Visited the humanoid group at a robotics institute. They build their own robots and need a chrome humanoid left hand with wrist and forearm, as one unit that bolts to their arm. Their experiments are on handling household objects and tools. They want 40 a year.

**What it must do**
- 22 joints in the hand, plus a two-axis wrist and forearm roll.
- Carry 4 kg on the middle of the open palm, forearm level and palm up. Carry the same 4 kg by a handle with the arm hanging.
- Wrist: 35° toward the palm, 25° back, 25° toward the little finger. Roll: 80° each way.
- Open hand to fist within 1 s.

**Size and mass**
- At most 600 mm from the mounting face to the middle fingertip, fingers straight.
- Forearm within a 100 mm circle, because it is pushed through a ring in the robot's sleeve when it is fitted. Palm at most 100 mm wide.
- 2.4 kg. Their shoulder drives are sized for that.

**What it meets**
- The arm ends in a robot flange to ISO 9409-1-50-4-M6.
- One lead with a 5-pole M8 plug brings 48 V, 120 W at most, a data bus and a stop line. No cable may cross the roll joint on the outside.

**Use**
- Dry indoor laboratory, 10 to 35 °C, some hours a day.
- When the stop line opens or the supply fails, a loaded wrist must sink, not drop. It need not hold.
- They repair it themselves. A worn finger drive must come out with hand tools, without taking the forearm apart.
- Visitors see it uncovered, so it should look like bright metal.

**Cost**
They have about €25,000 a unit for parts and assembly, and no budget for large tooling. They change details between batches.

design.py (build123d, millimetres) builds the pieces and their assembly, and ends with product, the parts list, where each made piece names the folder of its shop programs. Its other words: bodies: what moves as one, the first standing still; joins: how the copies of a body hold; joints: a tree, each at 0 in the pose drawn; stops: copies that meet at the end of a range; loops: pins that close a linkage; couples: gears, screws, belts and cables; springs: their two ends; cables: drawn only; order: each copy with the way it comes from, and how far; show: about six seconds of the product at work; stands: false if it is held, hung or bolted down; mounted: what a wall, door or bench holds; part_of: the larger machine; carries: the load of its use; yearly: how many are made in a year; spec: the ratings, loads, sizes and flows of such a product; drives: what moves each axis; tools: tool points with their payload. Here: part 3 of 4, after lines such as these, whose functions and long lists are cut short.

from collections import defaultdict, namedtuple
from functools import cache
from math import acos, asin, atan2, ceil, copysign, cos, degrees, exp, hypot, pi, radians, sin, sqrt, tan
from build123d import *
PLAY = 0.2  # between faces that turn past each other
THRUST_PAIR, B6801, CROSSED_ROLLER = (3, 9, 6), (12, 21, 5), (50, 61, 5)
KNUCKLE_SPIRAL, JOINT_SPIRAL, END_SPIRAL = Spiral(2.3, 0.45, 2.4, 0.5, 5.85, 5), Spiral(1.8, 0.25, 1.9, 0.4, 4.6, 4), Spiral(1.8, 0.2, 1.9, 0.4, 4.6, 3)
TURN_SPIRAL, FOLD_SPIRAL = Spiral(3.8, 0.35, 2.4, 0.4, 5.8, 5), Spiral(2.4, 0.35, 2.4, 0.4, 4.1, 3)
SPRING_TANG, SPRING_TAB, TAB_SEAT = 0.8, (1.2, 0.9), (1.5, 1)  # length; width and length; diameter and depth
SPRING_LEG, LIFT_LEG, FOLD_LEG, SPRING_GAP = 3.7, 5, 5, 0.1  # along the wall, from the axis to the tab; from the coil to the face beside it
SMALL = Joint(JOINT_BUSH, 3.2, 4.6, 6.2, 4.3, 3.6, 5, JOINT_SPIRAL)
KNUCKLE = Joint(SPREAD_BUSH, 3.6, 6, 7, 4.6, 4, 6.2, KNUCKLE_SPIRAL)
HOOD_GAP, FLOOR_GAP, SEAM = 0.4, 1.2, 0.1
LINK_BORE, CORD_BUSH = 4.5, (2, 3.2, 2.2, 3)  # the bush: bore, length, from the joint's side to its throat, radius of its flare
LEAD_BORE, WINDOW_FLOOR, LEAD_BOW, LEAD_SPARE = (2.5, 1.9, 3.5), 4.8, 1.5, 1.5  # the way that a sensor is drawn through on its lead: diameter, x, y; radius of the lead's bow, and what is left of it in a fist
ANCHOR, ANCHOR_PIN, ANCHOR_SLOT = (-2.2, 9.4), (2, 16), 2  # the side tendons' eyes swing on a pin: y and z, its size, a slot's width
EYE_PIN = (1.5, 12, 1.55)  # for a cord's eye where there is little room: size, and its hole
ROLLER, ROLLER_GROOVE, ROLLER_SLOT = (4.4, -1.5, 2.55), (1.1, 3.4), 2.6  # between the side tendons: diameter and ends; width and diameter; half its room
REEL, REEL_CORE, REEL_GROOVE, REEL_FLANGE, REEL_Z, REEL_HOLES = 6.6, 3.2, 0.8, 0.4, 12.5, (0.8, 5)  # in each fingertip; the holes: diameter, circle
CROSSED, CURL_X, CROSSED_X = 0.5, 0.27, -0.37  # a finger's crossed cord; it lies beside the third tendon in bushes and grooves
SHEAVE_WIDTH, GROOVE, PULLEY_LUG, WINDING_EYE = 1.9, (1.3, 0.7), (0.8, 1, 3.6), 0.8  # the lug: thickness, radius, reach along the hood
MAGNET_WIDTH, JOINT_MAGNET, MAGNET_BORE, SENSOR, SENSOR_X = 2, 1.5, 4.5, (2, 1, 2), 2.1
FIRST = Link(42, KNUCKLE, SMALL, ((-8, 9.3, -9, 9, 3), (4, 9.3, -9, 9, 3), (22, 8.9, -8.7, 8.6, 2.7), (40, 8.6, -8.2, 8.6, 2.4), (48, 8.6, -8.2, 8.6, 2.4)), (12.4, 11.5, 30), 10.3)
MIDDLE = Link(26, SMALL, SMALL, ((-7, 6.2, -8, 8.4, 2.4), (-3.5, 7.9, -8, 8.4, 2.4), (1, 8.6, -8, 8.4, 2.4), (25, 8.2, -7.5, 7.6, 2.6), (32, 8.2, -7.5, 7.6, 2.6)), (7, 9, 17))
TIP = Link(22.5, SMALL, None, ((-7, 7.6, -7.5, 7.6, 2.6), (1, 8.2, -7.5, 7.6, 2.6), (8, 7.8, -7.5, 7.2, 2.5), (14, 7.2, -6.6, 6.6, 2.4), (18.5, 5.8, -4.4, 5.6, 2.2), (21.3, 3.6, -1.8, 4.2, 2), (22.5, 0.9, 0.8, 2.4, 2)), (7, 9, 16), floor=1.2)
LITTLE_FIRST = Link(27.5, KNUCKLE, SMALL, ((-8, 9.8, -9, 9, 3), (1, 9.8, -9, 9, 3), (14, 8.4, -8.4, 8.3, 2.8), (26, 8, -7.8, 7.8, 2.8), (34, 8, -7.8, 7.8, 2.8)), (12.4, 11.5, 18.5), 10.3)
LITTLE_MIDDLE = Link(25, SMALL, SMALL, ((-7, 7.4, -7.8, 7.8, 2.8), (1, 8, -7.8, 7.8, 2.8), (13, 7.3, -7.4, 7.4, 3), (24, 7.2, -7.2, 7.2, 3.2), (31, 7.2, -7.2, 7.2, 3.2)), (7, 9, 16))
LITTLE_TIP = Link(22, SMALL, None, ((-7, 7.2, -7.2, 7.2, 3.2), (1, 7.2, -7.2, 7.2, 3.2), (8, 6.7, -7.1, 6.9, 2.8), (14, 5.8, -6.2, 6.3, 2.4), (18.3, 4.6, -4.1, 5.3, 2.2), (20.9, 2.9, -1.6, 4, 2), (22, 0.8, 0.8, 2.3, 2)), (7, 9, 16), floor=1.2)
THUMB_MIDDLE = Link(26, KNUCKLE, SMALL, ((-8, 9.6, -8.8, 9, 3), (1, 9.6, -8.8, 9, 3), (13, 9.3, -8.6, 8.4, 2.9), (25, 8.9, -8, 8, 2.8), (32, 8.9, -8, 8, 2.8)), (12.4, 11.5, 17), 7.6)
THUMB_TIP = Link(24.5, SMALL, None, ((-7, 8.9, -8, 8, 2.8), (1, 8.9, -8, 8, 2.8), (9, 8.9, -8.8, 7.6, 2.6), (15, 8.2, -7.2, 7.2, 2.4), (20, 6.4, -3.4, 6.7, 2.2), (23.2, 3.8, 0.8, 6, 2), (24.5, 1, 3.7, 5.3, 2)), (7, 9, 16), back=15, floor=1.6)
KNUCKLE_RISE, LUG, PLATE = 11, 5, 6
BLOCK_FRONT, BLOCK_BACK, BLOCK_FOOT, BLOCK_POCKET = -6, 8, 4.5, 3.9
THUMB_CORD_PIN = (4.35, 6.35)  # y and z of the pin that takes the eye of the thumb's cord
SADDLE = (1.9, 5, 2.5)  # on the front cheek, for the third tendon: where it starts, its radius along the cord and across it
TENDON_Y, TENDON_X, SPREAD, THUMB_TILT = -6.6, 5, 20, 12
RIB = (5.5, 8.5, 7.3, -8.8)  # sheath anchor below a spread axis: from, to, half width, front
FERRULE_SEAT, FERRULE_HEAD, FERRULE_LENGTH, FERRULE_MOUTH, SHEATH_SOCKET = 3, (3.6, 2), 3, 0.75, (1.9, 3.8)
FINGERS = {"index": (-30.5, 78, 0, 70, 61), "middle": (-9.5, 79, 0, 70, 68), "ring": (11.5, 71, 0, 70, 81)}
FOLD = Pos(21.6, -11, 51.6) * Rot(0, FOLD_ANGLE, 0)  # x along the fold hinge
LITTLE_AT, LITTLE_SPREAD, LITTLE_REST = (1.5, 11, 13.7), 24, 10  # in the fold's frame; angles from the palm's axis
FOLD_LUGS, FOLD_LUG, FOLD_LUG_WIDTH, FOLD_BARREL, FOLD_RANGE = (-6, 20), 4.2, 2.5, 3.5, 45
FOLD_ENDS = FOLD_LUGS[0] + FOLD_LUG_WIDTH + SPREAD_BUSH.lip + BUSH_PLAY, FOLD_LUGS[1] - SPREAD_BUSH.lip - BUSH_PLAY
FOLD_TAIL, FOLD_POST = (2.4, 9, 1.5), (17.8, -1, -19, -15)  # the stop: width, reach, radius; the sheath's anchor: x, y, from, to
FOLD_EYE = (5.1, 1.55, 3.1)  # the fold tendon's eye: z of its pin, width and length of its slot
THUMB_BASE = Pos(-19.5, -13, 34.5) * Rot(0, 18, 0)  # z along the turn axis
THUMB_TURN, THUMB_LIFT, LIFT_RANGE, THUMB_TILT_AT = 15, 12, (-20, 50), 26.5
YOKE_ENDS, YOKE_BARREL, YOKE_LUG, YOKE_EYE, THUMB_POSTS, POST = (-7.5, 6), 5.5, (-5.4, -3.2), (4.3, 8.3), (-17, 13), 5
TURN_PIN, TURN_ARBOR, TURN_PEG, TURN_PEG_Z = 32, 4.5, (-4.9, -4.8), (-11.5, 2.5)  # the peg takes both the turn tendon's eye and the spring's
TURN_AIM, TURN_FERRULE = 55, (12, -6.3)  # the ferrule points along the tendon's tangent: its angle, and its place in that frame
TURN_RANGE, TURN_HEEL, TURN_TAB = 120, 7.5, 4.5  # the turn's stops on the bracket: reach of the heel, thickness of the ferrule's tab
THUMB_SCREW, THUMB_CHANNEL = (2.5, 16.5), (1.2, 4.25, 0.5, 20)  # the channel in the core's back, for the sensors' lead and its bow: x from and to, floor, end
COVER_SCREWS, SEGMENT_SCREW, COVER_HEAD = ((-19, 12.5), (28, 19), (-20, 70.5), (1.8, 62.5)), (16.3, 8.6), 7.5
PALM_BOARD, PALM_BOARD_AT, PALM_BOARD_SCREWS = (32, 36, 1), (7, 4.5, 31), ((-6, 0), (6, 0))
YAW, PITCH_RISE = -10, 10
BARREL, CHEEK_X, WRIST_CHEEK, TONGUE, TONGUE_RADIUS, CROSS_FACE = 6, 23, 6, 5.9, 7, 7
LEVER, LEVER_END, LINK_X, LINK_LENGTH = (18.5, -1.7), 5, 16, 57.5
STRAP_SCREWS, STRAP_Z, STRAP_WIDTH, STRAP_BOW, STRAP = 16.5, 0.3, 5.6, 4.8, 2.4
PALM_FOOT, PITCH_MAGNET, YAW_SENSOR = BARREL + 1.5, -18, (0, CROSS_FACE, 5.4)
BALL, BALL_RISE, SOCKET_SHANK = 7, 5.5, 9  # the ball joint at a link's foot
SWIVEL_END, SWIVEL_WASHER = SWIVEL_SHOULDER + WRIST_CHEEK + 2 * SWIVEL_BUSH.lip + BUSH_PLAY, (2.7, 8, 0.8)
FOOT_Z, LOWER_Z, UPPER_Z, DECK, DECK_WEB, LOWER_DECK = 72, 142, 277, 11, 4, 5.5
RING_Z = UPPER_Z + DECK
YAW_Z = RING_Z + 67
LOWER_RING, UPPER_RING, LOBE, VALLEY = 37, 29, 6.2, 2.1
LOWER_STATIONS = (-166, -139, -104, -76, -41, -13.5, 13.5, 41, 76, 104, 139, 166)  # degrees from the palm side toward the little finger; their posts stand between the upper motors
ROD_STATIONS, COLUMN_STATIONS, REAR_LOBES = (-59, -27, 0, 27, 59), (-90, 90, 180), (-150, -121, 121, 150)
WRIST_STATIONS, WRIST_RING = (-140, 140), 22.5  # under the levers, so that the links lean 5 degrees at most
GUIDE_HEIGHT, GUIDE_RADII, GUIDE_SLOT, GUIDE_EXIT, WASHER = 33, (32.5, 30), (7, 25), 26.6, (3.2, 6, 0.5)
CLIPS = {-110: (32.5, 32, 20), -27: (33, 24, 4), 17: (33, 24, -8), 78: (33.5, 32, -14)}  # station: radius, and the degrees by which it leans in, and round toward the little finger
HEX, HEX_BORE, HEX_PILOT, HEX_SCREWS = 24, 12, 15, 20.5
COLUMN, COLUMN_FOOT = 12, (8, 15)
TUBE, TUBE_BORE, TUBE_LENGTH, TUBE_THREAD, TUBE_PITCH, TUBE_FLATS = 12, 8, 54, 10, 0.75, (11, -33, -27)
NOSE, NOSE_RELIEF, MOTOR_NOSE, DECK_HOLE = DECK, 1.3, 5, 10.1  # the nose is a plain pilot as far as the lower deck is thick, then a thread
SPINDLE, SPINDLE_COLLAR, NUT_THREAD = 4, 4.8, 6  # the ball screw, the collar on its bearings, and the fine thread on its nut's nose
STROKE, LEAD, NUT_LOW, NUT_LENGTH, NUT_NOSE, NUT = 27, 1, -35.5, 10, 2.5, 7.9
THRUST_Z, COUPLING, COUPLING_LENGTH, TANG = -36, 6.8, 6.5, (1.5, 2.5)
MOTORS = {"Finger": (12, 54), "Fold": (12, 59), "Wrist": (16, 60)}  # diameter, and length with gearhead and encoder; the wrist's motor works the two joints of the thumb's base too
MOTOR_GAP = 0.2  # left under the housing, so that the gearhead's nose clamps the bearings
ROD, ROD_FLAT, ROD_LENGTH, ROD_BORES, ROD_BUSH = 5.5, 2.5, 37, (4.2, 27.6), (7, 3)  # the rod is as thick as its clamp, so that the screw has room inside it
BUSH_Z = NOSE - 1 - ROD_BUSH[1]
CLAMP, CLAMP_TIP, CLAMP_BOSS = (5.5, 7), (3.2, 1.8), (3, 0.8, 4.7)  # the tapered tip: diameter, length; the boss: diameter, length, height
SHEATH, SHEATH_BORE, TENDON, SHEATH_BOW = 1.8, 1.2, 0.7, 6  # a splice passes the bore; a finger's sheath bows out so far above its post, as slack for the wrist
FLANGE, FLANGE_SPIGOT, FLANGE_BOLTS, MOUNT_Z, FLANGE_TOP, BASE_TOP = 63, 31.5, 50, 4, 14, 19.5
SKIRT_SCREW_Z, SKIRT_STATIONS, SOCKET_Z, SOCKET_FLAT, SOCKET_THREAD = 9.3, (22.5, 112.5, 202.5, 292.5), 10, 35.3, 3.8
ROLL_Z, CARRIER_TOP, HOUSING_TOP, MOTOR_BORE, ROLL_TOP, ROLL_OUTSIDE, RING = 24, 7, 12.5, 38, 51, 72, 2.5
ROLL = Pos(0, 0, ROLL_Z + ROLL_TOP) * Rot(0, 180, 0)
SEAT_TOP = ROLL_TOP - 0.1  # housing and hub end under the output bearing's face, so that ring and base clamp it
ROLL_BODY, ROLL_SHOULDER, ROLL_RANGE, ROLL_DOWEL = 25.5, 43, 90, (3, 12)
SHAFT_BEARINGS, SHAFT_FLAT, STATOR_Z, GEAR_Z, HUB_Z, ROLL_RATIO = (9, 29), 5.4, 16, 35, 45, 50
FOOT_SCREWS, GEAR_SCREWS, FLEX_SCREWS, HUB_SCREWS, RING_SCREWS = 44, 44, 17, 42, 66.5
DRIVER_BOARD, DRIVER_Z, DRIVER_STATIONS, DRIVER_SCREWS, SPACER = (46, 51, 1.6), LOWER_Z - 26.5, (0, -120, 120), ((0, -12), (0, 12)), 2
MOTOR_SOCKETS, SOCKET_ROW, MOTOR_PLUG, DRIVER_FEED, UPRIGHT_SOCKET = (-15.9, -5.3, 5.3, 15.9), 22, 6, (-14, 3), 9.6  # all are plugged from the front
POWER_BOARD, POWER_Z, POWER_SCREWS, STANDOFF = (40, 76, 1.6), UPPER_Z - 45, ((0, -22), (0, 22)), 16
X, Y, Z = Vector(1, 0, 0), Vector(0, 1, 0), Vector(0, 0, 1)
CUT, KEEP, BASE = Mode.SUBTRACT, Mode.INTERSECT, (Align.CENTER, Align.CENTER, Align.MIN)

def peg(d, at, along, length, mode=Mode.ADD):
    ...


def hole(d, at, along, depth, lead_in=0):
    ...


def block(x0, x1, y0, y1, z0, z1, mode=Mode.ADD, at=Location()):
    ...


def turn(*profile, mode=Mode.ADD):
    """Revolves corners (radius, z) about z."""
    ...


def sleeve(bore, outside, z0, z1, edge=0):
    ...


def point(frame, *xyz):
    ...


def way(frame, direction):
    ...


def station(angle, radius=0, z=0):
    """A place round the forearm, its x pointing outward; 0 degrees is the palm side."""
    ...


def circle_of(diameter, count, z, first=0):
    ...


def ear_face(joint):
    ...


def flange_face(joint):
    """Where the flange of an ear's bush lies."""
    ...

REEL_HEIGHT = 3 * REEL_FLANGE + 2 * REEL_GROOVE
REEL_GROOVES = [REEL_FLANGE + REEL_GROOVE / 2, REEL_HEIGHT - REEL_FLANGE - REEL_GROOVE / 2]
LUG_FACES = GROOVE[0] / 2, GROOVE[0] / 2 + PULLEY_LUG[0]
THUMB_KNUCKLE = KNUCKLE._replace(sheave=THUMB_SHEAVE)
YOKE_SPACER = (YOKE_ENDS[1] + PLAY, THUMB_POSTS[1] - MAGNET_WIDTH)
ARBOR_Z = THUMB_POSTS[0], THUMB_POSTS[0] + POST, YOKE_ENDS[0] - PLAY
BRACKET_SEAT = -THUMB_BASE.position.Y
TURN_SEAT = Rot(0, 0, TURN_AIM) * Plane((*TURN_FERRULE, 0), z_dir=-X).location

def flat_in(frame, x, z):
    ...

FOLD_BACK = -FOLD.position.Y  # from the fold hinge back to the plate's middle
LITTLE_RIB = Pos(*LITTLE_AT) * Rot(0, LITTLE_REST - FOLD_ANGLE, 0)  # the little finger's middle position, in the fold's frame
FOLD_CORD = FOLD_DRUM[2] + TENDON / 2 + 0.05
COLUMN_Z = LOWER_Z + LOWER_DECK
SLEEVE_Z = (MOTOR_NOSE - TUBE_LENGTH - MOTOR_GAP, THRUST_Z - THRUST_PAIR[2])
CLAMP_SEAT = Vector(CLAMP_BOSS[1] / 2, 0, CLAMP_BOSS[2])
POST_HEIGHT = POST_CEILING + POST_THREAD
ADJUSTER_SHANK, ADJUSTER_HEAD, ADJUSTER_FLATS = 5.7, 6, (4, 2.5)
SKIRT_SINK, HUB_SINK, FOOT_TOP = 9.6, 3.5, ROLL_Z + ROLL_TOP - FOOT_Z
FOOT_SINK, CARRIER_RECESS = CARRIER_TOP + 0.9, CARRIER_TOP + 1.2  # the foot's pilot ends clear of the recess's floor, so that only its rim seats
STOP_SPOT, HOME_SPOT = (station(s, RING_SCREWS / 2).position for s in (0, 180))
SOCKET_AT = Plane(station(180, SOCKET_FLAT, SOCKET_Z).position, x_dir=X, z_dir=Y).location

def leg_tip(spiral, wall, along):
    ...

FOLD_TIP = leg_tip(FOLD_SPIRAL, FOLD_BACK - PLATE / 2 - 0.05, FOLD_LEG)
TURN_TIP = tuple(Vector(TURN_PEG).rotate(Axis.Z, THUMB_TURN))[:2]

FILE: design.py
def make_hall_sensor():  # on a flex tab
    with BuildPart() as part:
        Box(SENSOR[0], SENSOR[2], SENSOR[1], align=BASE)
    return part.part


def gearmotor(kind):
    d, length = MOTORS[kind]
    low = -TUBE_LENGTH
    with BuildPart() as part:
        turn((0, low - length), (d / 2 - 0.5, low - length), (d / 2, low - length + 0.5), (d / 2, low), (TUBE_THREAD / 2, low), (TUBE_THREAD / 2, low + MOTOR_NOSE), (2.55, low + MOTOR_NOSE), (2.55, low), (0, low))
    return part.part


def make_motor_shaft():
    nose, (width, depth) = MOTOR_NOSE - TUBE_LENGTH, TANG
    with BuildPart() as part:
        peg(5, (0, 0, -TUBE_LENGTH), Z, MOTOR_NOSE + 0.3)
        block(-width / 2, width / 2, -2.3, 2.3, nose, nose + depth + 0.4)
    return part.part


SPINDLE_STUD = 3.5


def make_ball_screw():  # the nut stops on its collar
    low, collar, top = SLEEVE_Z[1] - SPINDLE_STUD, NUT_LOW - 0.05, NUT_LOW + STROKE + NUT_LENGTH
    with BuildPart() as part:
        turn((0, low), (1.2, low), (1.5, low + 0.3), (1.5, THRUST_Z), (SPINDLE_COLLAR / 2, THRUST_Z), (SPINDLE_COLLAR / 2, collar), (SPINDLE / 2, collar), (SPINDLE / 2, top), (0, top))
    return part.part


def make_rod_nut():
    """A sleeve nut with a threaded nose, ground to run clear of the housing's bore."""
    # The screw's maker finishes its ends to order; balls and races are left out
    with BuildPart() as part:
        sleeve(SPINDLE + 0.04, NUT, 0, NUT_LENGTH)
        sleeve(SPINDLE + 0.04, NUT_THREAD, NUT_LENGTH, NUT_LENGTH + NUT_NOSE)
    return part.part


def make_ball_stud():
    with BuildPart() as part:
        Sphere(BALL / 2)
        turn((0, 0), (1.4, 0), (1.4, 1.4 - BALL_RISE), (2.25, 1 - BALL_RISE), (2.25, -BALL_RISE), (1.5, -BALL_RISE), (1.5, -BALL_RISE - 4), (0, -BALL_RISE - 4))
    return part.part


def make_ball_socket():
    with BuildPart() as part:
        turn((0, -1.2), (4.2, -1.2), (4.2, 2.6), (2.25, 5.2), (2.25, SOCKET_SHANK), (0, SOCKET_SHANK))
        Sphere(BALL / 2 + 0.03, mode=CUT)
        hole(3, (0, 0, SOCKET_SHANK), -Z, 4.6)
    return part.part


def make_circular_spline():
    with BuildPart() as part:
        sleeve(36, 50, GEAR_Z, GEAR_Z + 5, 0.3)
        for p in circle_of(GEAR_SCREWS, 6, GEAR_Z):
            hole(3.4, p, Z, 5)
    return part.part


def make_wave_generator():
    with BuildPart() as part:
        sleeve(B6801[0] + 0.04, 34.5, GEAR_Z + 0.5, GEAR_Z + 4)
        block(SHAFT_FLAT + 0.02, 7, -4, 4, GEAR_Z + 0.5, GEAR_Z + 4)
    return part.part


def make_flexspline():
    with BuildPart() as part:
        turn((17.3, GEAR_Z + 0.5), (17.9, GEAR_Z + 0.5), (17.9, HUB_Z - 0.6), (11.5, HUB_Z - 0.6), (11.5, HUB_Z), (5.5, HUB_Z), (5.5, HUB_Z - 2.5), (11.5, HUB_Z - 2.5), (11.5, HUB_Z - 1.2), (17.3, HUB_Z - 1.2))
        for p in circle_of(FLEX_SCREWS, 6, HUB_Z):
            hole(2.9, p, -Z, 3)
    return part.part


def make_supply_socket():  # M8 to IEC 61076-2-104, with 8 of coupling thread; its solder cups and pins are left out
    with BuildPart() as part:
        turn((0, -SOCKET_THREAD - 3), (3, -SOCKET_THREAD - 3), (3, -SOCKET_THREAD), (4, -SOCKET_THREAD), (4, 10.6), (3.6, 11), (2.9, 11), (2.9, 4), (0, 4))
        with BuildSketch():
            RegularPolygon(5.5, 6, major_radius=False)
        extrude(amount=3)
        block(2.2, 3.2, -0.5, 0.5, 4, 10.4)  # key
    return part.part


# ---------------------------------------------------------------- Where every copy stands, what it moves with, and how it goes in
PLACES, BODIES = defaultdict(list), defaultdict(list, base=[])
JOINTS, STOPS, JOINS, LOOPS, COUPLES, DRIVES, SPRINGS, CABLES, GROUPS = [], [], [], [], [], [], [], [], []
FORCES = {"Finger": (86, 146), "Fold": (190, 240), "Wrist": (120, 190)}  # at the nut, rated and peak, in N; the fold's are what its current limit allows
NUT_SPEEDS = {"Finger": 34, "Fold": 11, "Wrist": 45}  # mm a second
FRICTION, LINKS_PASS = 0.08, 0.95  # of a cord on PTFE, ceramic and chrome; the share of a wrist rod's thrust that its guide and link pass on
KNUCKLE_MOMENTS = 55, 98  # of a knuckle's spring, straight and square, in N mm
SIDE_LEVER, CURL_LEVERS, CURL_WRAP, SPARE_STROKE = 7, (5.2, 8.4), 270, 2  # mean levers: the side tendons' at the knuckle; the third's at the knuckle and at both outer joints; the degrees through which it slides in a finger


def put(piece, body, place, *joins):
    PLACES[piece].append(place)
    copy = f"{piece}-{len(PLACES[piece])}"
    BODIES[body].append(copy)
    JOINS.extend([copy, other, how] for other, how in joins)
    return copy


def axis_at(frame, at, along):
    """A place whose z lies along a direction of the frame."""
    return frame * Plane(at, z_dir=along).location


def step(copies, frame=Location(), along=Z, travel=20):
    return {"put": [copies] if isinstance(copies, str) else list(copies), "from": way(frame, along).normalized(), "travel": travel}


def group(name, first, *steps):
    GROUPS.append({"group": name, "steps": [{"put": [first] if isinstance(first, str) else list(first)}, *steps]})
    return "@" + name


def joint_of(name, kind, on, moves, frame, along, limits=None, **more):
    JOINTS.append({"name": name, "type": kind, "on": on, "moves": moves, "at": frame.position, "axis": way(frame, along), **({"range": limits} if limits else {}), **more})


def bearing(name, place, inside, outside, shaft, seat):
    """Pressed on its shaft, and into its seat if it has a fixed one."""
    return [put(f"{name} inner", inside, place, (shaft, "press")), put(f"{name} outer", outside, place, *([(seat, "press")] if seat else []))]


def screws(piece, body, places, travel=25):
    return step([put(piece, body, place) for place in places], places[0], Z, travel)

def cable(d, finish, *points):
    """Points are (body, frame, place in the frame), with a direction where the neighbours don't give it. Gives the degrees through which it turns."""
    spots = [point(p[1], *p[2]) for p in points]
    runs = [(b - a).normalized() for a, b in zip(spots, spots[1:])]
    ways = [way(p[1], p[3]) if len(p) > 3 else a + b for p, a, b in zip(points, runs[:1] + runs, runs + runs[-1:])]
    CABLES.append({"d": d, "finish": finish, "through": [[p[0], spot, along.normalized()] for p, spot, along in zip(points, spots, ways)]})
    return sum(a.get_angle(run) + run.get_angle(b) for a, run, b in zip(ways, runs, ways[1:]))


WORLD, CORD = Location(), "light grey plastic"  # tendons are braided UHMWPE; the crossed cords, which must keep their length, are liquid-crystal polymer
CROSS = Pos(0, 0, YAW_Z) * Rot(0, YAW, 0)
PALM = CROSS * Pos(0, 0, PITCH_RISE)
HINGE, BASE_OF_THUMB = PALM * FOLD, PALM * THUMB_BASE
READER = PALM * Plane(PALM_BOARD_AT, x_dir=-X, z_dir=Y).location
YOKE = BASE_OF_THUMB * Rot(0, 0, THUMB_TURN)
LIFT = YOKE * Plane((-KNUCKLE_RISE, 0, 0), x_dir=Y, z_dir=-X).location
THUMB = LIFT * Rot(THUMB_LIFT, 0, 0)

# What a tendon works: its joint, its lever, and its way on from the ferrule
Tendon = namedtuple("Tendon", "joint lever ferrule run")
TENDONS, SENSORS, TENDON_MOTORS, PASSED = {}, {}, {}, {}


def across(frame, x, toward=1):
    """A place on a joint's axis with its z along the axis, one way or the other, and its -y toward the fingertip."""
    return frame * Plane((x, 0, 0), x_dir=-toward * Y, z_dir=toward * X).location


def fit_spiral(piece, spiral, place, slot_at, tip, outer, inner):
    """A return spring, with its tab or eye in one body and its tang in the other."""
    spring, middle = put(piece, outer, place), spiral.width / 2
    SPRINGS.append({"copy": spring, "from": [outer, point(place, *tip, middle)], "to": [inner, point(place * Rot(0, 0, slot_at), spiral.arbor - SPRING_TANG / 2, 0, middle)]})
    return spring


def hooked(copy, frame, travel):
    """A step that comes down along z, and then sets a spring's tab into its seat."""
    return {"put": [copy], "path": [way(frame, -Y * (SPRING_TAB[1] + 0.3)), way(frame, Z * travel)]}


def stops(joint, limits, *pairs):
    STOPS.extend({"joint": joint, "at": at, "between": list(pair)} for at, pair in zip(limits, pairs * 2))


def bend_joint(name, joint, frame, bend, limits, before, after, near, far, pin_length, first=None, sheave=None, weak=False, leg=SPRING_LEG):
    """Fits out a bending joint between two links. Gives the steps before the far link goes on, and the one for its pin."""
    kind, spiral = "Joint" if joint is SMALL else "Knuckle", END_SPIRAL if weak else joint.spiral
    pin = put(f"Pin {joint.bush.bore}x{pin_length}", after, axis_at(frame, (-pin_length / 2, 0, 0), X), (far, "press"))
    steps = [step(put("Joint bush" if joint is SMALL else "Spread bush", before, axis_at(frame, (side * flange_face(joint), 0, 0), side * X), (near, "press")), frame, side * X, 8) for side in (-1, 1)]
    below = -3.6 if joint is SMALL else -3.7
    sensor = put("Hall sensor", before, axis_at(frame, (SENSOR_X, joint.wall, below), -Y), (near, "glue"))
    SENSORS[name] = before, frame, Vector(SENSOR_X, joint.wall - 0.5, below)
    wheel = put(f"{sheave or kind} pulley", after, across(frame * Rot(bend, 0, 0), 0))
    magnet = put(f"{kind} magnet", after, axis_at(frame, (LUG_FACES[1], 0, 0), X), (wheel, "glue"))
    spring = fit_spiral(f"{'End' if weak else kind} spring at {bend}", spiral, across(frame, -SHEAVE_WIDTH / 2 - SPRING_GAP, -1), -bend, leg_tip(spiral, joint.wall, leg), before, after)
    core = group(f"{name} pulley", wheel, step(magnet, frame, X, 6), step(spring, frame, -X, 6))
    joint_of(name, "hinge", before, after, frame, X, [limits[0] - bend, limits[1] - bend], **({"after": first} if first else {}))
    return [*steps, step(sensor, frame, Z, 15), hooked(core, frame, 18)], step(pin, frame, X, pin_length + 4)


def anchor_pin(body, place, seat):
    d, length = ANCHOR_PIN
    return step(put(f"Pin {d}x{length}", body, axis_at(place, (-length / 2, *ANCHOR), X), (seat, "press")), place, X, length + 3)


def eye_pin(body, frame, end, seat):
    d, length, _ = EYE_PIN
    return step(put(f"Pin {d}x{length}", body, axis_at(frame, end, -X), (seat, "glue")), frame, X, length + 2)


def ferrule(body, place, seat):
    return step(put("Ferrule", body, place, (seat, "press")), place, -Z, 3.5)


def cord_radius(joint):
    return joint.sheave - GROOVE[1] + TENDON / 2


# What a cord runs round. Its axis is the place's x; with a radius over 0 the cord passes on the gripping side. A pulley has the body beyond it too
Guide = namedtuple("Guide", "body place radius beyond", defaults=[0, None])


def taut(frame, *guides):
    """A taut cord's points from the first guide to the last, in the frame's plane of bending. Guides that it doesn't touch are passed by."""
    spots = [(frame.inverse() * g.place).position for g in guides]
    headings = [degrees(atan2(b.Z - a.Z, b.Y - a.Y) + asin((h.radius - g.radius) / hypot(b.Y - a.Y, b.Z - a.Z))) for a, b, g, h in zip(spots, spots[1:], guides, guides[1:])]
    turns = [0, *((b - a + 180) % 360 - 180 for a, b in zip(headings, headings[1:])), 0]
    for k, (g, turned) in enumerate(zip(guides, turns)):
        if turned * g.radius > 0:
            return taut(frame, *guides[:k], *guides[k + 1:])
    points = []
    for g, spot, heading, turned in zip(guides, spots, headings[:1] + headings, turns):
        count = ceil(abs(turned) / 60)
        shares = [0.5] if abs(turned) < 5 else [(k + 0.5) / count for k in range(count)] if g.beyond else [k / count for k in range(count + 1)]
        points += [(g.beyond if g.beyond and share >= 0.5 else g.body, frame * Pos(spot) * Rot(heading + share * turned - 90, 0, 0), (0, -g.radius, 0), Z) for share in shares]
    return points


def over_joint(joint, frame, bend, before, after, x, side):
    """The guides from one link's bush over the pulley into the next link's: side -1 is the gripping side. A knuckle has no bushes."""
    bore, _, throat, flare = CORD_BUSH
    lip, z = side * (bore / 2 + flare), joint.ear + FLOOR_GAP + throat
    radius = lip - side * sqrt(((bore - TENDON) / 2) ** 2 - CURL_X**2)
    wheel = Guide(before, frame * Pos(x, 0, 0), -side * (cord_radius(joint) + 0.03), after)
    return [Guide(before, frame * Pos(x, lip, -z), radius), wheel, Guide(after, frame * Rot(bend, 0, 0) * Pos(x, lip, z), radius)] if joint is SMALL else [wheel]


def bow(body, place, x, y, z, slack):
    """A lead's spare length, which lies in a U toward the gripping side until its joint draws it out."""
    r = LEAD_BOW
    leg = max((slack + LEAD_SPARE - (2 * pi - 4) * r) / 2, 0.2)
    return [(body, place, (x, y - down, z + on * r), along) for on, down, along in ((-2, 0, Z), (-1, r, -Y), (-1, r + leg, -Y), (0, 2 * r + leg, Z), (1, r + leg, Y), (1, r, Y), (2, 0, Z))]


def round_magnet(joint, frame, bend, body):
    return [(body, frame * Rot(t, 0, 0), (SENSOR_X, joint.magnet + 0.6, 0), Z) for t in sorted({0, bend / 2, bend})]


def lead_slack(joint, degrees_left):
    return (joint.magnet + 0.6) * radians(degrees_left)


def to_anchor(body, place, x, bend):
    """A tendon's last point, where its eye closes in front of the pin."""
    swing = place * Pos(x, *ANCHOR) * Rot(-max(bend - 5, 25), 0, 0)
    return body, swing, (0, 0, -ANCHOR_PIN[0] / 2), Z


def aside(name):
    """Fingers lie side by side, so one has its whole spread only when the others make room."""
    # It has it up to 70 degrees of knuckle bend; in a fist the cover's edge leaves it a few degrees, as a hand's ligaments do
    drawn = {**{finger: row[2] for finger, row in FINGERS.items()}, "little": LITTLE_SPREAD - LITTLE_REST}
    names = list(drawn)
    return {f"{other} spread": SPREAD * (1 if k > names.index(name) else -1) - drawn[other] for k, other in enumerate(names) if other != name}


def digit(name, carrier, seat, home, spread, spreads, links, angles, limits, ferrules, sleeved=()):
    """A knuckle block and its links. Gives the steps that fit out its seat, and those that pin it on."""
    block_body, frame = f"{name} knuckle", home * Rot(0, spread, 0)
    knuckle = near = put("Knuckle block", block_body, frame)
    words = ("middle bend", "end joint") if name == "thumb" else ("knuckle bend", "middle joint", "end joint")
    side_name = "thumb tilt" if name == "thumb" else f"{name} spread"
    joint_of(side_name, "hinge", carrier, block_body, home, Y, [-spreads - spread, spreads - spread], **({} if name == "thumb" else {"after": aside(name)}))
    stops(side_name, JOINTS[-1]["range"], (knuckle, seat))
    pin = put("Pin 3x14", block_body, axis_at(frame, (0, BLOCK_FRONT, 0), Y), (knuckle, "press"))
    magnet = put("Spread magnet", block_body, axis_at(frame, (0, -BLOCK_FRONT, 0), Y), (pin, "glue"))
    fitting = [step(put("Spread bush", carrier, axis_at(home, (0, side * PLATE / 2, 0), side * Y), (seat, "press")), home, side * Y, 10) for side in (-1, 1)]
    fitting.append(step(put("Hall sensor", carrier, axis_at(home, (0, PLATE / 2 if name != "thumb" else 6, -6.6), Y), (seat, "glue")), home, Y, 8))
    SENSORS[side_name] = carrier, home, Vector(0, PLATE / 2 + 0.5 if name != "thumb" else 6.5, -6.6)
    fitting += [ferrule(carrier, place, seat) for place in ferrules]
    steps, pads, before, at, chain = [], [], block_body, frame * Pos(0, 0, KNUCKLE_RISE), []
    if name == "thumb":
        steps.append(eye_pin(block_body, frame, (EYE_PIN[1] / 2, *THUMB_CORD_PIN), knuckle))
    for (title, link), word, bend, limit in zip(links, words, angles, limits):
        body, place = f"{name} {title.split()[-1].lower()} link", at * Rot(bend, 0, 0)
        far = put(f"{title} link", body, place)
        mouths = [(link.root.ear + FLOOR_GAP, Z)] * (link.root is SMALL) + ([(link.length - link.far.ear - FLOOR_GAP, -Z)] if link.far else [])
        inner = [step(put("Cord bush", body, axis_at(place, (0, 0, z), inward), (far, "glue")), place, -inward, 18) for z, inward in mouths]
        if link.root is KNUCKLE:
            inner += [step(put("Cord roller", body, axis_at(place, (0, *ANCHOR), X)), place, -Y, 8)] if name != "thumb" else []
            inner.append(anchor_pin(body, place, far))
        if not link.far:
            reel = axis_at(place, (0, link.floor, REEL_Z), -Y)
            inner += [step(put("Cord reel", body, reel), reel, Z, 12), screws("Screw M2x6", body, [reel * Pos(0, 0, REEL_HEIGHT)])]
        pad = put(f"{title} pad", body, place, (far, "glue"))  # on transfer tape, from which it is peeled to change a cord
        pads.append({"put": [pad], "path": [way(place, -Y * 1.3), way(place, X * 22)]})  # once the cords are set
        pin_length = 18 if link.root is KNUCKLE else 16 if max(row[1] for row in link.rows) >= 8 else 14
        own = {"sheave": "Thumb", "first": {"thumb lift": -25}} if link is THUMB_MIDDLE else {}  # spread, the thumb curls clear of the index finger
        weak = name != "thumb" and not link.far  # half the middle joint's spring, which keeps the crossed cord taut
        inside, pinning = bend_joint(f"{name} {word}", link.root, at, bend, limit, before, body, near, far, pin_length, weak=weak, **own)
        steps += [*inside, step(group(body, far, *inner), at * Rot(bend / 2, 0, 0), Z, 22), pinning]
        chain.append((link, at, bend, before, body, limit, place, f"{name} {word}"))
        before, near, at = body, far, place * Pos(0, 0, link.length)

    # Two tendons end in the first link; a finger's third runs on to its tip
    link, at, bend, _, body, _, place, bend_name = chain[0]
    exits = [(carrier, f, (0, 0, FERRULE_LENGTH + 0.2), Z) for f in ferrules]
    for k, (side, moved) in enumerate(((-1, bend_name), (1, side_name))):
        x, rim = side * TENDON_X, KNUCKLE.ear + TENDON / 2 + 0.05
        eye = to_anchor(body, place, x, bend)
        start, end = (point(p[1], *p[2]) for p in (exits[-k], eye))
        past_block = [(block_body, at * Rot(t, 0, 0), (x, -rim, 0), Z) for t in (0, -25)] if bend < 25 else [(block_body, WORLD, start + (end - start) / 3)]
        TENDONS[f"{name} {'ab'[k]}"] = Tendon(moved, (SIDE_LEVER, TENDON_X)[k], (carrier, ferrules[-k]), [exits[-k], *past_block, eye])
    first, last = chain[-2:]
    on_reel = lambda x, groove, z: Guide(last[4], last[6] * Pos(x, last[0].floor - REEL_GROOVES[groove], REEL_Z + z))
    if name != "thumb":
        start, saddle, _ = SADDLE
        guides = [Guide(carrier, ferrules[1] * Pos(exits[1][2])), Guide(block_body, frame * Pos(0, BLOCK_FRONT + saddle, start), saddle + TENDON / 2 + 0.05), *over_joint(KNUCKLE, at, bend, block_body, body, 0, -1),
                  Guide(body, place * Pos(CURL_X, *ANCHOR), -(ROLLER_GROOVE[1] + TENDON) / 2), *(g for c in chain[1:] for g in over_joint(SMALL, *c[1:5], CURL_X, -1)), on_reel(0, 1, -(REEL_CORE + TENDON) / 2)]
        TENDONS[f"{name} c"] = Tendon(chain[1][7], CURL_LEVERS[1], (carrier, ferrules[1]), [exits[1], *taut(frame, *guides)[1:]])

    # The crossed cord, by which the end joint follows the one before it, runs from an eye on a pin to the reel. In a finger it is paid out to the tendon that pulls the tip;
    # the thumb has no such tendon, so there it is wound up, and pulls. The ratio is off by up to a quarter over the last 30 degrees
    if name == "thumb":
        joint, eye = THUMB_KNUCKLE, Guide(block_body, frame * Pos(0, *THUMB_CORD_PIN), -(EYE_PIN[0] + TENDON) / 2)
        cable(TENDON, CORD, *taut(frame, eye, *over_joint(joint, *first[1:5], 0, 1), *over_joint(SMALL, *last[1:5], 0, -1), on_reel((REEL_CORE + TENDON) / 2, 1, 0)))
    else:
        joint, eye = SMALL, Guide(body, place * Pos((ROLLER[1] - ROLLER_SLOT) / 2, ANCHOR[0], ANCHOR[1] + ANCHOR_PIN[0] / 2))
        cable(CROSSED, CORD, *taut(frame, eye, *over_joint(joint, *first[1:5], CROSSED_X, -1), *over_joint(SMALL, *last[1:5], CROSSED_X, 1), on_reel((REEL_CORE + CROSSED) / 2, 0, 0)))
    COUPLES.append({"follows": last[7], "drive": first[7], "ratio": round(cord_radius(joint) / cord_radius(SMALL), 2), "cable": True})

    # Flex leads from sensor to sensor, round the back of each magnet. They slide in their bores, and the bow in each window gives what the bend takes
    _, _, spot = SENSORS[bend_name]
    side_spot = SENSORS[side_name][2]
    cable(0.3, "black plastic", (carrier, home, side_spot + X, X), (carrier, home, (5.6, side_spot.Y + 0.6, -4.6)), (carrier, home, (7.6, 4.6, -1), Z), (block_body, frame, (7.2, 3.4, 3.4), Z - X * 0.6), (block_body, frame, (4.6, 3.4, 4.7), -X),
          (block_body, frame, (2.8, 4.2, 5), Y - X + Z / 2), (block_body, at, spot - Z * SENSOR[0] / 2, Z + Y / 4))
    for (link, at, bend, before, body, limit, place, near), far in zip(chain, chain[1:]):
        joint, x, y = link.root, *LEAD_BORE[1:]
        cable(0.3, "black plastic", (before, at, SENSORS[near][2] + Z, Z), *round_magnet(joint, at, bend, body), (body, place, (x, y, joint.ear + FLOOR_GAP), Z),
              *bow(body, place, x, y, link.window[2] - 2 * LEAD_BOW - PLAY, lead_slack(joint, limit[1] - bend)), (body, far[1], (x, y, -6), Z), (body, far[1], SENSORS[far[7]][2] - Y / 2, Y + Z))
    early, late = (steps[:4], steps[4:] + pads) if sleeved else (steps + pads, [])  # the thumb's shell slides on over its bare block
    return fitting, [step(group(name, knuckle, *early), frame, Z, 30), step(pin, frame, Y, 18), step(magnet, frame, Y, 8), *sleeved, *late]


def rib_places(home, xs=(-TENDON_X, 0, TENDON_X)):
    return [home * Pos(x, TENDON_Y, -RIB[1]) for x in xs]


WRIST_NAMES, SWIVELS = {-1: "wrist left", 1: "wrist right"}, {}


def link_place(side):
    """A wrist link's frame: origin in the ball on its rod, z toward its eye, y along the eye's pin."""
    high, rod, pitch_axis = point(PALM, side * LINK_X, *LEVER), station(WRIST_STATIONS[side > 0], WRIST_RING).position, way(PALM, X)
    low = Vector(rod.X, rod.Y, high.Z - sqrt(LINK_LENGTH**2 - hypot(high.X - rod.X, high.Y - rod.Y) ** 2))
    along = (high - low).normalized()
    return Plane(low, x_dir=pitch_axis - along * pitch_axis.dot(along), z_dir=along).location


def fit_hand():
    frame = put("Palm frame", "palm", PALM)
    fitting, pinning = [], []
    for name, (x, z, spread, knuckle, curl) in FINGERS.items():
        home = PALM * Pos(x, 0, z)
        a, b = digit(name, "palm", frame, home, spread, SPREAD, (("First", FIRST), ("Middle", MIDDLE), ("Tip", TIP)), (knuckle, curl, curl), ((-15, 90), (0, 90), (0, 90)), rib_places(home))
        fitting, pinning = fitting + a, pinning + b

    # Folding segment with the little finger
    segment = put("Palm segment", "segment", HINGE)
    home = HINGE * LITTLE_RIB
    a, b = digit("little", "segment", segment, home, LITTLE_SPREAD - LITTLE_REST, SPREAD, (("Little first", LITTLE_FIRST), ("Little middle", LITTLE_MIDDLE), ("Little tip", LITTLE_TIP)), (0, 0, 0), ((-15, 90), (0, 90), (0, 90)), rib_places(home))
    joint_of("palm fold", "hinge", "palm", "segment", HINGE, X, [0, FOLD_RANGE])
    stops("palm fold", [FOLD_RANGE], (segment, frame))
    pin = put("Pin 3x32", "segment", axis_at(HINGE, (FOLD_LUGS[0] - 0.5, 0, 0), X), (segment, "press"))
    spring = fit_spiral("Fold spring", FOLD_SPIRAL, across(HINGE, -SPRING_GAP, -1), 0, FOLD_TIP, "palm", "segment")
    magnet = put("Fold magnet", "segment", axis_at(HINGE, (FOLD_LUGS[1] + FOLD_LUG_WIDTH + PLAY, 0, 0), X), (pin, "glue"))
    fitting += [step(put("Spread bush", "palm", axis_at(HINGE, (x, 0, 0), inward), (frame, "press")), HINGE, inward, 5) for x, inward in ((FOLD_LUGS[0] + FOLD_LUG_WIDTH, X), (FOLD_LUGS[1], -X))]
    fitting.append(step(put("Hall sensor", "palm", axis_at(HINGE, (FOLD_LUGS[1] + FOLD_LUG_WIDTH, 5, -2), X), (frame, "glue")), HINGE, X, 8))
    x, y, z0, z1 = FOLD_POST
    anchor = HINGE * Pos(x, y, z0)
    fitting.append(ferrule("palm", anchor, frame))
    over_drum = [("segment", HINGE * Rot(t, 0, 0), (x, -FOLD_CORD, 0), Z) for t in (14, -38, -90)]
    TENDONS["fold"] = Tendon("palm fold", FOLD_CORD, ("palm", anchor), [("palm", anchor, (0, 0, z1 - z0), Z), *over_drum, ("segment", HINGE, (x, FOLD_BACK - (EYE_PIN[0] + TENDON) / 2, FOLD_EYE[0]), Y)])
    carried = group("segment", segment, step(spring, HINGE, -X, 5), eye_pin("segment", HINGE, (FOLD_ENDS[1], FOLD_BACK, FOLD_EYE[0]), segment), *a, *b)
    pinning += [hooked(carried, HINGE, 30), step(pin, HINGE, X, 36), step(magnet, HINGE, X, 8)]

    # Thumb
    bracket, yoke, core = put("Thumb bracket", "palm", BASE_OF_THUMB), put("Thumb yoke", "thumb yoke", YOKE), put("Thumb core", "thumb core", THUMB)
    home = THUMB * Pos(0, 0, THUMB_TILT_AT)
    joint_of("thumb turn", "hinge", "palm", "thumb yoke", YOKE, Z, [-THUMB_TURN, TURN_RANGE - THUMB_TURN])
    stops("thumb turn", JOINTS[-1]["range"], (core, bracket))
    clear = {"thumb turn": 45, **{f"{name} knuckle bend": -FINGERS[name][3] for name in FINGERS}}  # it lifts all the way only in front of the open palm
    inside, lift_pin = bend_joint("thumb lift", KNUCKLE, LIFT, THUMB_LIFT, LIFT_RANGE, "thumb yoke", "thumb core", yoke, core, 18, clear, leg=LIFT_LEG)
    shell = [step(put("Thumb shell", "thumb core", THUMB), THUMB, Z, 46), screws("Screw M2x5", "thumb core", [axis_at(THUMB, (-9, *THUMB_SCREW), -X)])]
    a, b = digit("thumb", "thumb core", core, home, 0, THUMB_TILT, (("Thumb middle", THUMB_MIDDLE), ("Thumb tip", THUMB_TIP)), (0, 0), ((-11.5, 68.5), (-15, 90)), rib_places(home, (-TENDON_X, TENDON_X)), shell)
    pin = put("Pin 3x32", "palm", BASE_OF_THUMB * Pos(0, 0, THUMB_POSTS[1] + POST - TURN_PIN - 0.5), (bracket, "press"))
    low, high = YOKE_ENDS
    sunk = ear_face(KNUCKLE) - flange_face(KNUCKLE)
    turning = [step(put("Spread bush", "thumb yoke", axis_at(YOKE, (0, 0, z), out), (yoke, "press")), YOKE, out, 9) for z, out in ((low + sunk, -Z), (high - sunk, Z))]
    peg_ = put("Pin 2x14", "thumb yoke", YOKE * Pos(*TURN_PEG, TURN_PEG_Z[0]), (yoke, "press"))
    eye, anchor = axis_at(YOKE, (YOKE_LUG[1], *YOKE_EYE), -X), BASE_OF_THUMB * TURN_SEAT
    arbor, spacer = put("Turn arbor", "palm", BASE_OF_THUMB, (bracket, "press")), put("Yoke spacer", "palm", BASE_OF_THUMB)
    spring = fit_spiral("Turn spring", TURN_SPIRAL, BASE_OF_THUMB * Pos(0, 0, ARBOR_Z[1] + 0.4), 180, TURN_TIP, "thumb yoke", "palm")
    magnet = put("Spread magnet", "palm", BASE_OF_THUMB * Pos(0, 0, YOKE_SPACER[1]), (pin, "glue"))
    sensor = put("Hall sensor", "thumb yoke", YOKE * Pos(-4.8, -4.2, high), (yoke, "glue"))
    wrap = YOKE_BARREL + TENDON / 2 + 0.05
    round_barrel = [("thumb yoke", YOKE * Rot(0, 0, t), (0, -wrap, 0), -X) for t in (TURN_AIM - THUMB_TURN - 3, 14)]
    TENDONS["turn"] = Tendon("thumb turn", wrap, ("palm", anchor), [("palm", anchor, (0, 0, FERRULE_LENGTH + 0.2), Z), *round_barrel, ("thumb yoke", YOKE, (-1.2, -wrap - 0.4, 0), -X), ("thumb yoke", YOKE, (TURN_PEG[0] + 1, TURN_PEG[1] - 0.9, 0))])
    over_ear = ("thumb yoke", LIFT * Rot(-18, 0, 0), (TENDON_X, -KNUCKLE.ear - TENDON / 2 - 0.05, 0), Z)
    TENDONS["lift"] = Tendon("thumb lift", 7.5, ("thumb yoke", eye), [("thumb yoke", eye, (0, 0, FERRULE_LENGTH + 0.2), Z), over_ear, to_anchor("thumb core", THUMB, TENDON_X, THUMB_LIFT)])
    first = group("thumb core", core, anchor_pin("thumb core", THUMB, core), *a)
    thumb = group("whole thumb", yoke, *turning, ferrule("thumb yoke", eye, yoke), *inside, step(first, LIFT, Z, 22), lift_pin, *b)
    mounted = group("thumb on its bracket", bracket, ferrule("palm", anchor, bracket), step(arbor, BASE_OF_THUMB, Z, 6), step(spring, BASE_OF_THUMB, Z, 5), step(thumb, YOKE, -X, 30), step(peg_, YOKE), step(sensor, YOKE),
                    step(spacer, BASE_OF_THUMB, -Y, 12), step(magnet, BASE_OF_THUMB, -Y, 12), step(pin, BASE_OF_THUMB, Z, 40))
    pinning += [step(mounted, PALM, -Y, 30), screws("Screw M2.5x8", "palm", [axis_at(BASE_OF_THUMB, (0, BRACKET_SEAT + PLATE / 2, z + POST / 2), Y) for z in THUMB_POSTS])]

    pinning += [step(put("Palm board", "palm", READER), READER), screws("Screw M2x5", "palm", [READER * Pos(x, y, PALM_BOARD[2]) for x, y in PALM_BOARD_SCREWS])]
    fitting.append(step(put("Hall sensor", "palm", axis_at(PALM, (PITCH_MAGNET, 0, PALM_FOOT), -Z), (frame, "glue")), PALM, -Z, 5))
    for side in (-1, 1):
        seats = (("Pitch bush", (side * CHEEK_X, 0, 0), -side), ("Swivel bush", (side * CHEEK_X, *LEVER), -side), ("Swivel bush", (side * (CHEEK_X + WRIST_CHEEK), *LEVER), side))
        fitting += [step(put(piece, "palm", axis_at(PALM, at, out * X), (frame, "press")), PALM, out * X, 8) for piece, at, out in seats]
        body, link_at = f"{WRIST_NAMES[side]} swivel", link_place(side)
        place = Plane(point(link_at, 0, 0, LINK_LENGTH), x_dir=way(link_at, Y).cross(way(PALM, side * X)), z_dir=way(PALM, side * X)).location
        SWIVELS[side] = put("Link swivel", body, place)
        pinning += [step(SWIVELS[side], place, -Z, 10), step(put("Swivel washer", body, place * Pos(0, 0, SWIVEL_END)), place, Z, 4), screws("Button screw M2.5x6", body, [place * Pos(0, 0, SWIVEL_END + SWIVEL_WASHER[2])])]
        joint_of(body, "hinge", "palm", body, place, side * Z)
    hand = group("hand", frame, *fitting, *pinning)

    closing = []
    for front, back, body, spots in (("Segment cover", "Segment back cover", "segment", [flat_in(FOLD, *SEGMENT_SCREW)]), ("Palm cover", "Back cover", "palm", COVER_SCREWS)):
        closing += [{"put": [put(front, body, PALM)], "path": [way(PALM, -Y * 20), way(PALM, Vector(91, 0, -26))]}, step(put(back, body, PALM), PALM, Y, 20), screws("Cover screw", body, [axis_at(PALM, (x, COVER_HEAD, z), Y) for x, z in spots])]
    return frame, hand, closing


HAND = fit_hand()


def actuator(name, place, drawn, kind, stroke=STROKE):
    """A ball-screw actuator whose nut stands that far above its lowest place. Gives its steps from the housing on, its motor's two parts and the place of its rod's end."""
    nut_body, screw_body, nut_at, race_at = f"{name} nut", f"{name} screw", place * Pos(0, 0, NUT_LOW + drawn), place * Pos(0, 0, SLEEVE_Z[1])
    housing, motor_at = put("Actuator housing", "forearm", place), place * Pos(0, 0, -MOTOR_GAP)
    bush = put("Rod bush", "forearm", place * Pos(0, 0, BUSH_Z), (housing, "press"))
    spindle, nut, rod = put("Ball screw", screw_body, place), put("Rod nut", nut_body, nut_at), put("Rod", nut_body, nut_at * Pos(0, 0, NUT_LENGTH))
    race = put("Thrust bearing inner", screw_body, race_at), put("Thrust bearing outer", "forearm", race_at)
    motor = put(f"{kind} gearmotor", "forearm", motor_at), put(f"{kind} motor shaft", screw_body, motor_at)
    inside = group(f"{name} screw", (spindle, nut), step(race, place, -Z, 12), step(put("Coupling", screw_body, race_at), place, -Z, 8), step(rod, place, Z, 32))
    steps = [housing, step(bush, place, -Z, 66), step(inside, place, -Z, 95), step(put("Bearing sleeve", "forearm", place), place, -Z, 18), step(motor, place, -Z, 12)]
    joint_of(nut_body, "slide", "forearm", nut_body, nut_at, Z, [-drawn, stroke - drawn])
    joint_of(screw_body, "hinge", "forearm", screw_body, place, Z)
    COUPLES.append({"follows": screw_body, "drive": nut_body, "ratio": -360 / LEAD, "between": [spindle, nut], "unit": True})
    return steps, motor, nut_at * Pos(0, 0, NUT_LENGTH + ROD_LENGTH)


def tendon_drive(key, place, drawn, stroke, kind="Finger"):
    """An actuator that pulls one tendon down; a spring takes the joint back. Gives its steps, and the tendon's first point."""
    tendon, body = TENDONS[key], f"{key} nut"
    steps, motor, tip = actuator(key, place, drawn, kind, stroke)
    clamp = group(f"{key} clamp", put("Tendon clamp", body, tip), screws("Screw M2x3", body, [axis_at(tip, CLAMP_SEAT, X)]))
    # A nut follows one joint here, at its mean lever. In truth the two side nuts each move with both knuckle and spread, and the third with the knuckle too
    COUPLES.append({"follows": body, "drive": tendon.joint, "ratio": -tendon.lever * pi / 180, "cable": True})
    TENDON_MOTORS[key] = motor, kind
    return [*steps, step(clamp, travel=8)], (body, tip, (0, 0, CLAMP_SEAT.Z + CLAMP_BOSS[0] / 2), Z)


def rate_tendons():
    """Each joint gets what its own tendon passes, after the bends of its sheath and, for a finger's third, those in the finger."""
    for key, (motor, kind) in TENDON_MOTORS.items():
        tendon, other = TENDONS[key], {" a": key[:-1] + "b", " b": key[:-1] + "a"}.get(key[-2:])
        passed = min(PASSED[key], PASSED[other]) * 2 if other else PASSED[key]
        moments = [pull * passed * tendon.lever for pull in FORCES[kind]]
        if key.endswith(" b"):  # a side tendon bends the knuckle too, so a free digit spreads with what the knuckle's spring allows; in a grip it has six times that
            moments = [KNUCKLE_MOMENTS[0] * TENDON_X / SIDE_LEVER] * 2
        rated, peak = (round(moment / 1000, 2) for moment in moments)
        DRIVES.append({"joint": tendon.joint, "by": motor, "rated": rated, "peak": peak, "speed": round(NUT_SPEEDS[kind] / tendon.lever * 180 / pi, -1), **({"with": TENDONS[other].joint} if other else {})})


def in_palm(*spots):
    return [("palm", PALM, spot) for spot in spots]

def sheath(key, bare, below, slot):
    """The sheath from the forearm, under the strap and through the palm to its ferrule, and the tendon in it."""
    # The steel coil has a PTFE liner that a splice can pass; coil and liner end in the sockets of adjuster and ferrule
    tendon, (x, row) = TENDONS[key], slot
    y, k = -CROSS_FACE - 1.1 - 2 * row, "acb".find(key[-1]) - 1
    name, (body, end) = key.split()[0], tendon.ferrule
    entry = Z - X * x / 12 if name in ("index", "little") else Z - X * x / 22 + Y * 0.55
    wrist = [("cross", CROSS, (x, y - 1, STRAP_Z - 5), entry), ("cross", CROSS, (x * 0.93, y, STRAP_Z + 3.5), Z + X * 0.15), *in_palm((x * 0.8 + 3.5, y + 0.6, 8))]
    under_pin = lambda *spots: [("palm", BASE_OF_THUMB, spot) for spot in spots]
    # The five short sheaths from the rod guide have their slack for the wrist as bows in the palm
    onward = {"index": in_palm((1.5 + 2 * k, -4.6, 24), (1 + 2 * k, -4.6, 40), (-9 + 1.6 * k, -5, 54.5 + 1.2 * k), (-24.5 + 4.4 * k, -6.2 - k, 59.6 + 1.2 * k)),
              "middle": in_palm((6.5 + 2 * k, -6.6, 24), (5.5 + 2 * k, -6.4, 42), (-4 + 3.8 * k, -6.6, 57.5)),
              "ring": in_palm((11 + 2 * k, -8.4, 24), (8.6 + 2 * k, -8.4, 42), (9 + 3.4 * k, -7, 53)),
              "little": in_palm((12.5 + 2 * k, -4.6, 22), (17.5 + 1.2 * k, -4.8, 32 - k), (23.6 + 2.2 * k, -5.8, 37.4 - 3.6 * k)) + [("segment", HINGE * LITTLE_RIB, (k * TENDON_X, TENDON_Y + 0.1, -15.6 - 2.4 * k), Z)] if k < 1 else in_palm((17, -5, 16.5), (26.6, -5, 25.6), (31.6, -6, 36)),
              "fold": in_palm((1.5, -10.6, 16), (9, -12.2, 20.4)),
              "turn": in_palm((11.5, -4.6, 16), (7.5, -2, 22.5), (0.4, -1.4, 27)),
              "lift": [*in_palm((0, -9.8, 17), (3.6, -10.6, 28), (0, -9.6, 36.4)), *under_pin((9, 4, YOKE_EYE[1]))],
              "thumb": [*in_palm((11 + 2 * k, -11 - k / 2, 19), (11 + 2 * k, -11.4, 31), (5.5 + k, -10.6, 39.5 + k)),
                        *(under_pin((9, 1.2, 9), (1.5, -3.4, 8.6)) + [("thumb core", THUMB, (-TENDON_X, -8.4, 3))] if k < 0 else under_pin((9, 5, 11.2), (0, 6.8, 11.6)) + [("thumb yoke", YOKE, (-7, 6.4, 12.2)), ("thumb core", THUMB, (6, -9, 6))])]}[name]
    run = [*below, *wrist, *onward, (body, end, (0, 0, -FERRULE_HEAD[1]), Z)]
    PASSED[key] = exp(-FRICTION * radians(cable(SHEATH, "stainless steel", *run) + CURL_WRAP * key.endswith(" c")))
    cable(TENDON, CORD, *bare, *run, *tendon.run)


def fit_roll():
    """The roll unit is built on the bench with the spine and its cap, and then set on the flange."""
    housing, carrier = put("Roll housing", "forearm", ROLL), put("Bearing carrier", "forearm", ROLL)
    shaft = put("Rotor shaft", "roll rotor", ROLL)
    stator, rotor = put("Roll stator", "forearm", ROLL, (housing, "glue")), put("Roll rotor", "roll rotor", ROLL, (shaft, "glue"))
    upper, lower = (bearing("Shaft bearing", ROLL * Pos(0, 0, z), "roll rotor", "forearm", shaft, seat) for z, seat in zip(SHAFT_BEARINGS, (None, housing)))
    disc_, head = put("Encoder ring", "roll rotor", ROLL, (shaft, "glue")), put("Encoder head", "forearm", ROLL, (housing, "glue"))
    wave, spline, flex = put("Wave generator", "roll rotor", ROLL, (shaft, "glue")), put("Circular spline", "forearm", ROLL), put("Flexspline", "base", ROLL)
    hub, race_at = put("Output hub", "base", ROLL), ROLL * Pos(0, 0, ROLL_TOP - CROSSED_ROLLER[2])
    race = put("Output bearing inner", "base", race_at), put("Output bearing outer", "forearm", race_at)
    above = lambda spots: [axis_at(ROLL, p, -Z) for p in spots]
    below = lambda spots: [ROLL * Pos(p) for p in spots]
    turning = group("rotor", shaft, step(disc_, ROLL), step(rotor, ROLL, -Z), step(upper, ROLL, -Z))
    output = group("roll output", hub, step(race, ROLL), step(flex, ROLL, -Z), screws("Button screw M2.5x6", "base", above(circle_of(FLEX_SCREWS, 6, HUB_Z - 2.5))))
    spine = group("forearm spine", put("Forearm foot", "forearm", ROLL), step(put("Forearm spine", "forearm", Pos(0, 0, FOOT_Z))), screws("Sunk screw M3x10", "forearm", below(circle_of(HEX_SCREWS, 6, FOOT_SINK, 30))))
    dowel_ = put("Pin 3x12", "forearm", Pos(STOP_SPOT + Z * (BASE_TOP - 2.2)), (housing, "press"))
    base = put("Roll base", "base", WORLD)
    cap = group("roll base", base, step(put("Supply socket", "base", SOCKET_AT), SOCKET_AT), step(put("Button magnet", "base", Pos(HOME_SPOT + Z * (BASE_TOP - MAGNET_WIDTH)), (base, "glue")), travel=5))
    unit = group("roll unit", housing, step(lower, ROLL, -Z, 25), step(head, ROLL, -Z), step(stator, ROLL, -Z), step(turning, ROLL, -Z, 30), step(carrier), step(spine), screws("Sunk screw M3x16", "forearm", above(circle_of(FOOT_SCREWS, 6, FOOT_TOP)), 75),
                 step(spline, ROLL), screws("Screw M3x10", "forearm", below(circle_of(GEAR_SCREWS, 6, GEAR_Z + 5))), step(wave, ROLL), step(output, ROLL), step(put("Cable sleeve", "base", ROLL, (hub, "glue")), ROLL, Z, 50),
                 step(dowel_, ROLL), step(put("Home switch", "forearm", ROLL * Pos(HOME_SPOT + Z * SEAT_TOP), (housing, "glue")), ROLL, Z, 5), step(put("Bearing ring", "forearm", ROLL), ROLL),
                 screws("Button screw M2.5x8", "forearm", below(circle_of(RING_SCREWS, 6, ROLL_TOP + RING, 30))), step(cap, ROLL), screws("Screw M3x12", "base", [axis_at(WORLD, p, -Z) for p in circle_of(HUB_SCREWS, 6, FLANGE_TOP + HUB_SINK, 30)]))
    joint_of("forearm roll", "hinge", "base", "forearm", Pos(0, 0, ROLL_Z), Z, [-ROLL_RANGE, ROLL_RANGE])
    stops("forearm roll", (-ROLL_RANGE, ROLL_RANGE), (dowel_, base))
    joint_of("roll rotor", "hinge", "forearm", "roll rotor", ROLL * Pos(0, 0, STATOR_Z), -Z)
    COUPLES.append({"follows": "roll rotor", "drive": "forearm roll", "ratio": ROLL_RATIO, "between": [wave, flex], "unit": True})
    DRIVES.append({"joint": "forearm roll", "by": [stator, rotor], "rated": 3.7, "peak": 5.4, "speed": 180})
    sunk = ROLL_OUTSIDE / 2 - (SKIRT_SINK - 8.96) / 2
    return [{"put": [put("Base flange", "base", WORLD)]}, step(unit), *(screws("Sunk screw M4x12", "base", [axis_at(station(s, sunk, SKIRT_SCREW_Z), (0, 0, 0), X)]) for s in SKIRT_STATIONS)]


DRIVERS = {s: station(s, HEX / 2 + SPACER, DRIVER_Z) * Plane((0, 0, 0), x_dir=Y, z_dir=X).location for s in DRIVER_STATIONS}
CLIP_PLACES = [station(s, radius, RING_Z + GUIDE_HEIGHT + 2) * Rot(-round_, -inward, 0) for s, (radius, inward, round_) in CLIPS.items()]
POWER = Plane((0, UPPER_RING - COLUMN / 2 + 1 - STANDOFF, POWER_Z), x_dir=X, z_dir=-Y).location


def fit_lower_ring():
    """Three driver boards on the spine, the lower deck with its columns, and the power board. Gives these steps, and those for the twelve finger drives, which go in last, each once it is plugged in."""
    steps, drives = [], []
    for place in DRIVERS.values():
        steps += [step([put("Spacer", "forearm", place * Pos(x, y, -SPACER)) for x, y in DRIVER_SCREWS], place), step(put("Driver board", "forearm", place), place), screws("Screw M2.5x8", "forearm", [place * Pos(x, y, DRIVER_BOARD[2]) for x, y in DRIVER_SCREWS])]
    for n, s in enumerate(LOWER_STATIONS):
        finger, k = ("index", "middle", "ring", "little")[n // 3], n % 3 - 1
        key, place = f"{finger} {'acb'[k + 1]}", station(s, LOWER_RING, LOWER_Z)
        spread, knuckle, curl = FINGERS[finger][2:] if finger in FINGERS else (LITTLE_SPREAD - LITTLE_REST, 0, 0)
        drawn = STROKE - SPARE_STROKE - radians(CURL_LEVERS[0] * (knuckle + 15) + CURL_LEVERS[1] * curl if k == 0 else SIDE_LEVER * (knuckle + 15) + (SPREAD + k * spread) * TENDON_X)
        whole, eye = tendon_drive(key, place, round(drawn, 1), STROKE)
        top = place * Pos(0, 0, LOWER_DECK + POST_HEIGHT)
        head = top * Pos(0, 0, 2.5)
        adjuster = group(f"{key} adjuster", put("Adjuster", "forearm", head), step(put("Lock nut", "forearm", top), along=-Z, travel=8))
        post = step(put("Sheath post", "forearm", place * Pos(0, 0, LOWER_DECK)), travel=45)
        drives.append(step(group(f"{key} actuator", *whole, post, step(adjuster, travel=8)), place, X, 14))
        clip = CLIP_PLACES[n // 3]
        at_rim, bow = ((-156, 36.5), (-135, 36), (-107, 35), (-71, 35.5), (-42, 34.5), (-15, 35.5), (14, 35.5), (40, 35), (68, 36.5), (88, 41), (102, 41), (118, 41))[n]
        below = [("forearm", head, (0, 0, ADJUSTER_HEAD), Z), ("forearm", station((s + at_rim) / 2, LOWER_RING + SHEATH_BOW, UPPER_Z - 30), (0, 0, 0)), ("forearm", station(at_rim, max(bow, 36), UPPER_Z - 12), (0, 0, 0)),
                 ("forearm", station(at_rim, bow, RING_Z - 2), (0, 0, 0)), ("forearm", clip, (0, k * 2.9, -3), Z), ("forearm", clip, (0, k * 2.9, 3), Z)]
        if finger == "index":  # round the spine's cone
            below.append(("forearm", station(-62 + 6 * k, 17.5, YAW_Z - 12), (0, 0, 0)))
        slot = {"index": (-6.9, 0), "middle": (-3.45, 1), "ring": (3.45, 1), "little": (6.9, 0)}[finger]
        sheath(key, [eye], below, (slot[0] + 2.3 * k, slot[1]))
        driver = min(DRIVERS, key=lambda d: abs(s - d))
        socket, end = MOTOR_SOCKETS[n % 4], 8 - TUBE_LENGTH - MOTORS["Finger"][1]
        cable(1.2, "black rubber", ("forearm", place, (-TUBE / 2, 0, end + 3), Z - X), ("forearm", place, (-TUBE / 2 - 2.6, 0, end + 12), Z),
              ("forearm", station(driver + socket * 2.3, ROLL_BODY + 3.4, FOOT_Z - 2), (0, 0, 0), Z), ("forearm", DRIVERS[driver], (socket, -SOCKET_ROW, MOTOR_PLUG), -Z))
    bush = step(put("Supply bush", "forearm", Pos(0, 0, LOWER_Z), ("Forearm spine-1", "glue")), travel=12)
    columns = [step(put("Board column" if s == 180 else "Column", "forearm", station(s, UPPER_RING, COLUMN_Z))) for s in COLUMN_STATIONS]
    deck = group("lower deck", put("Lower deck", "forearm", Pos(0, 0, LOWER_Z)), *columns, screws("Sunk screw M3x12", "forearm", [axis_at(station(s, UPPER_RING, LOWER_Z), (0, 0, 0), -Z) for s in COLUMN_STATIONS]))
    steps += [step(deck), screws("Screw M3x12", "forearm", [Pos(p) for p in circle_of(HEX_SCREWS, 6, COLUMN_Z, 30)]), bush,
              step([put("Standoff", "forearm", POWER * Pos(x, y, -STANDOFF)) for x, y in POWER_SCREWS], POWER), step(put("Power board", "forearm", POWER), POWER, travel=10), screws("Button screw M3x8", "forearm", [POWER * Pos(x, y, POWER_BOARD[2]) for x, y in POWER_SCREWS])]
    return steps, drives
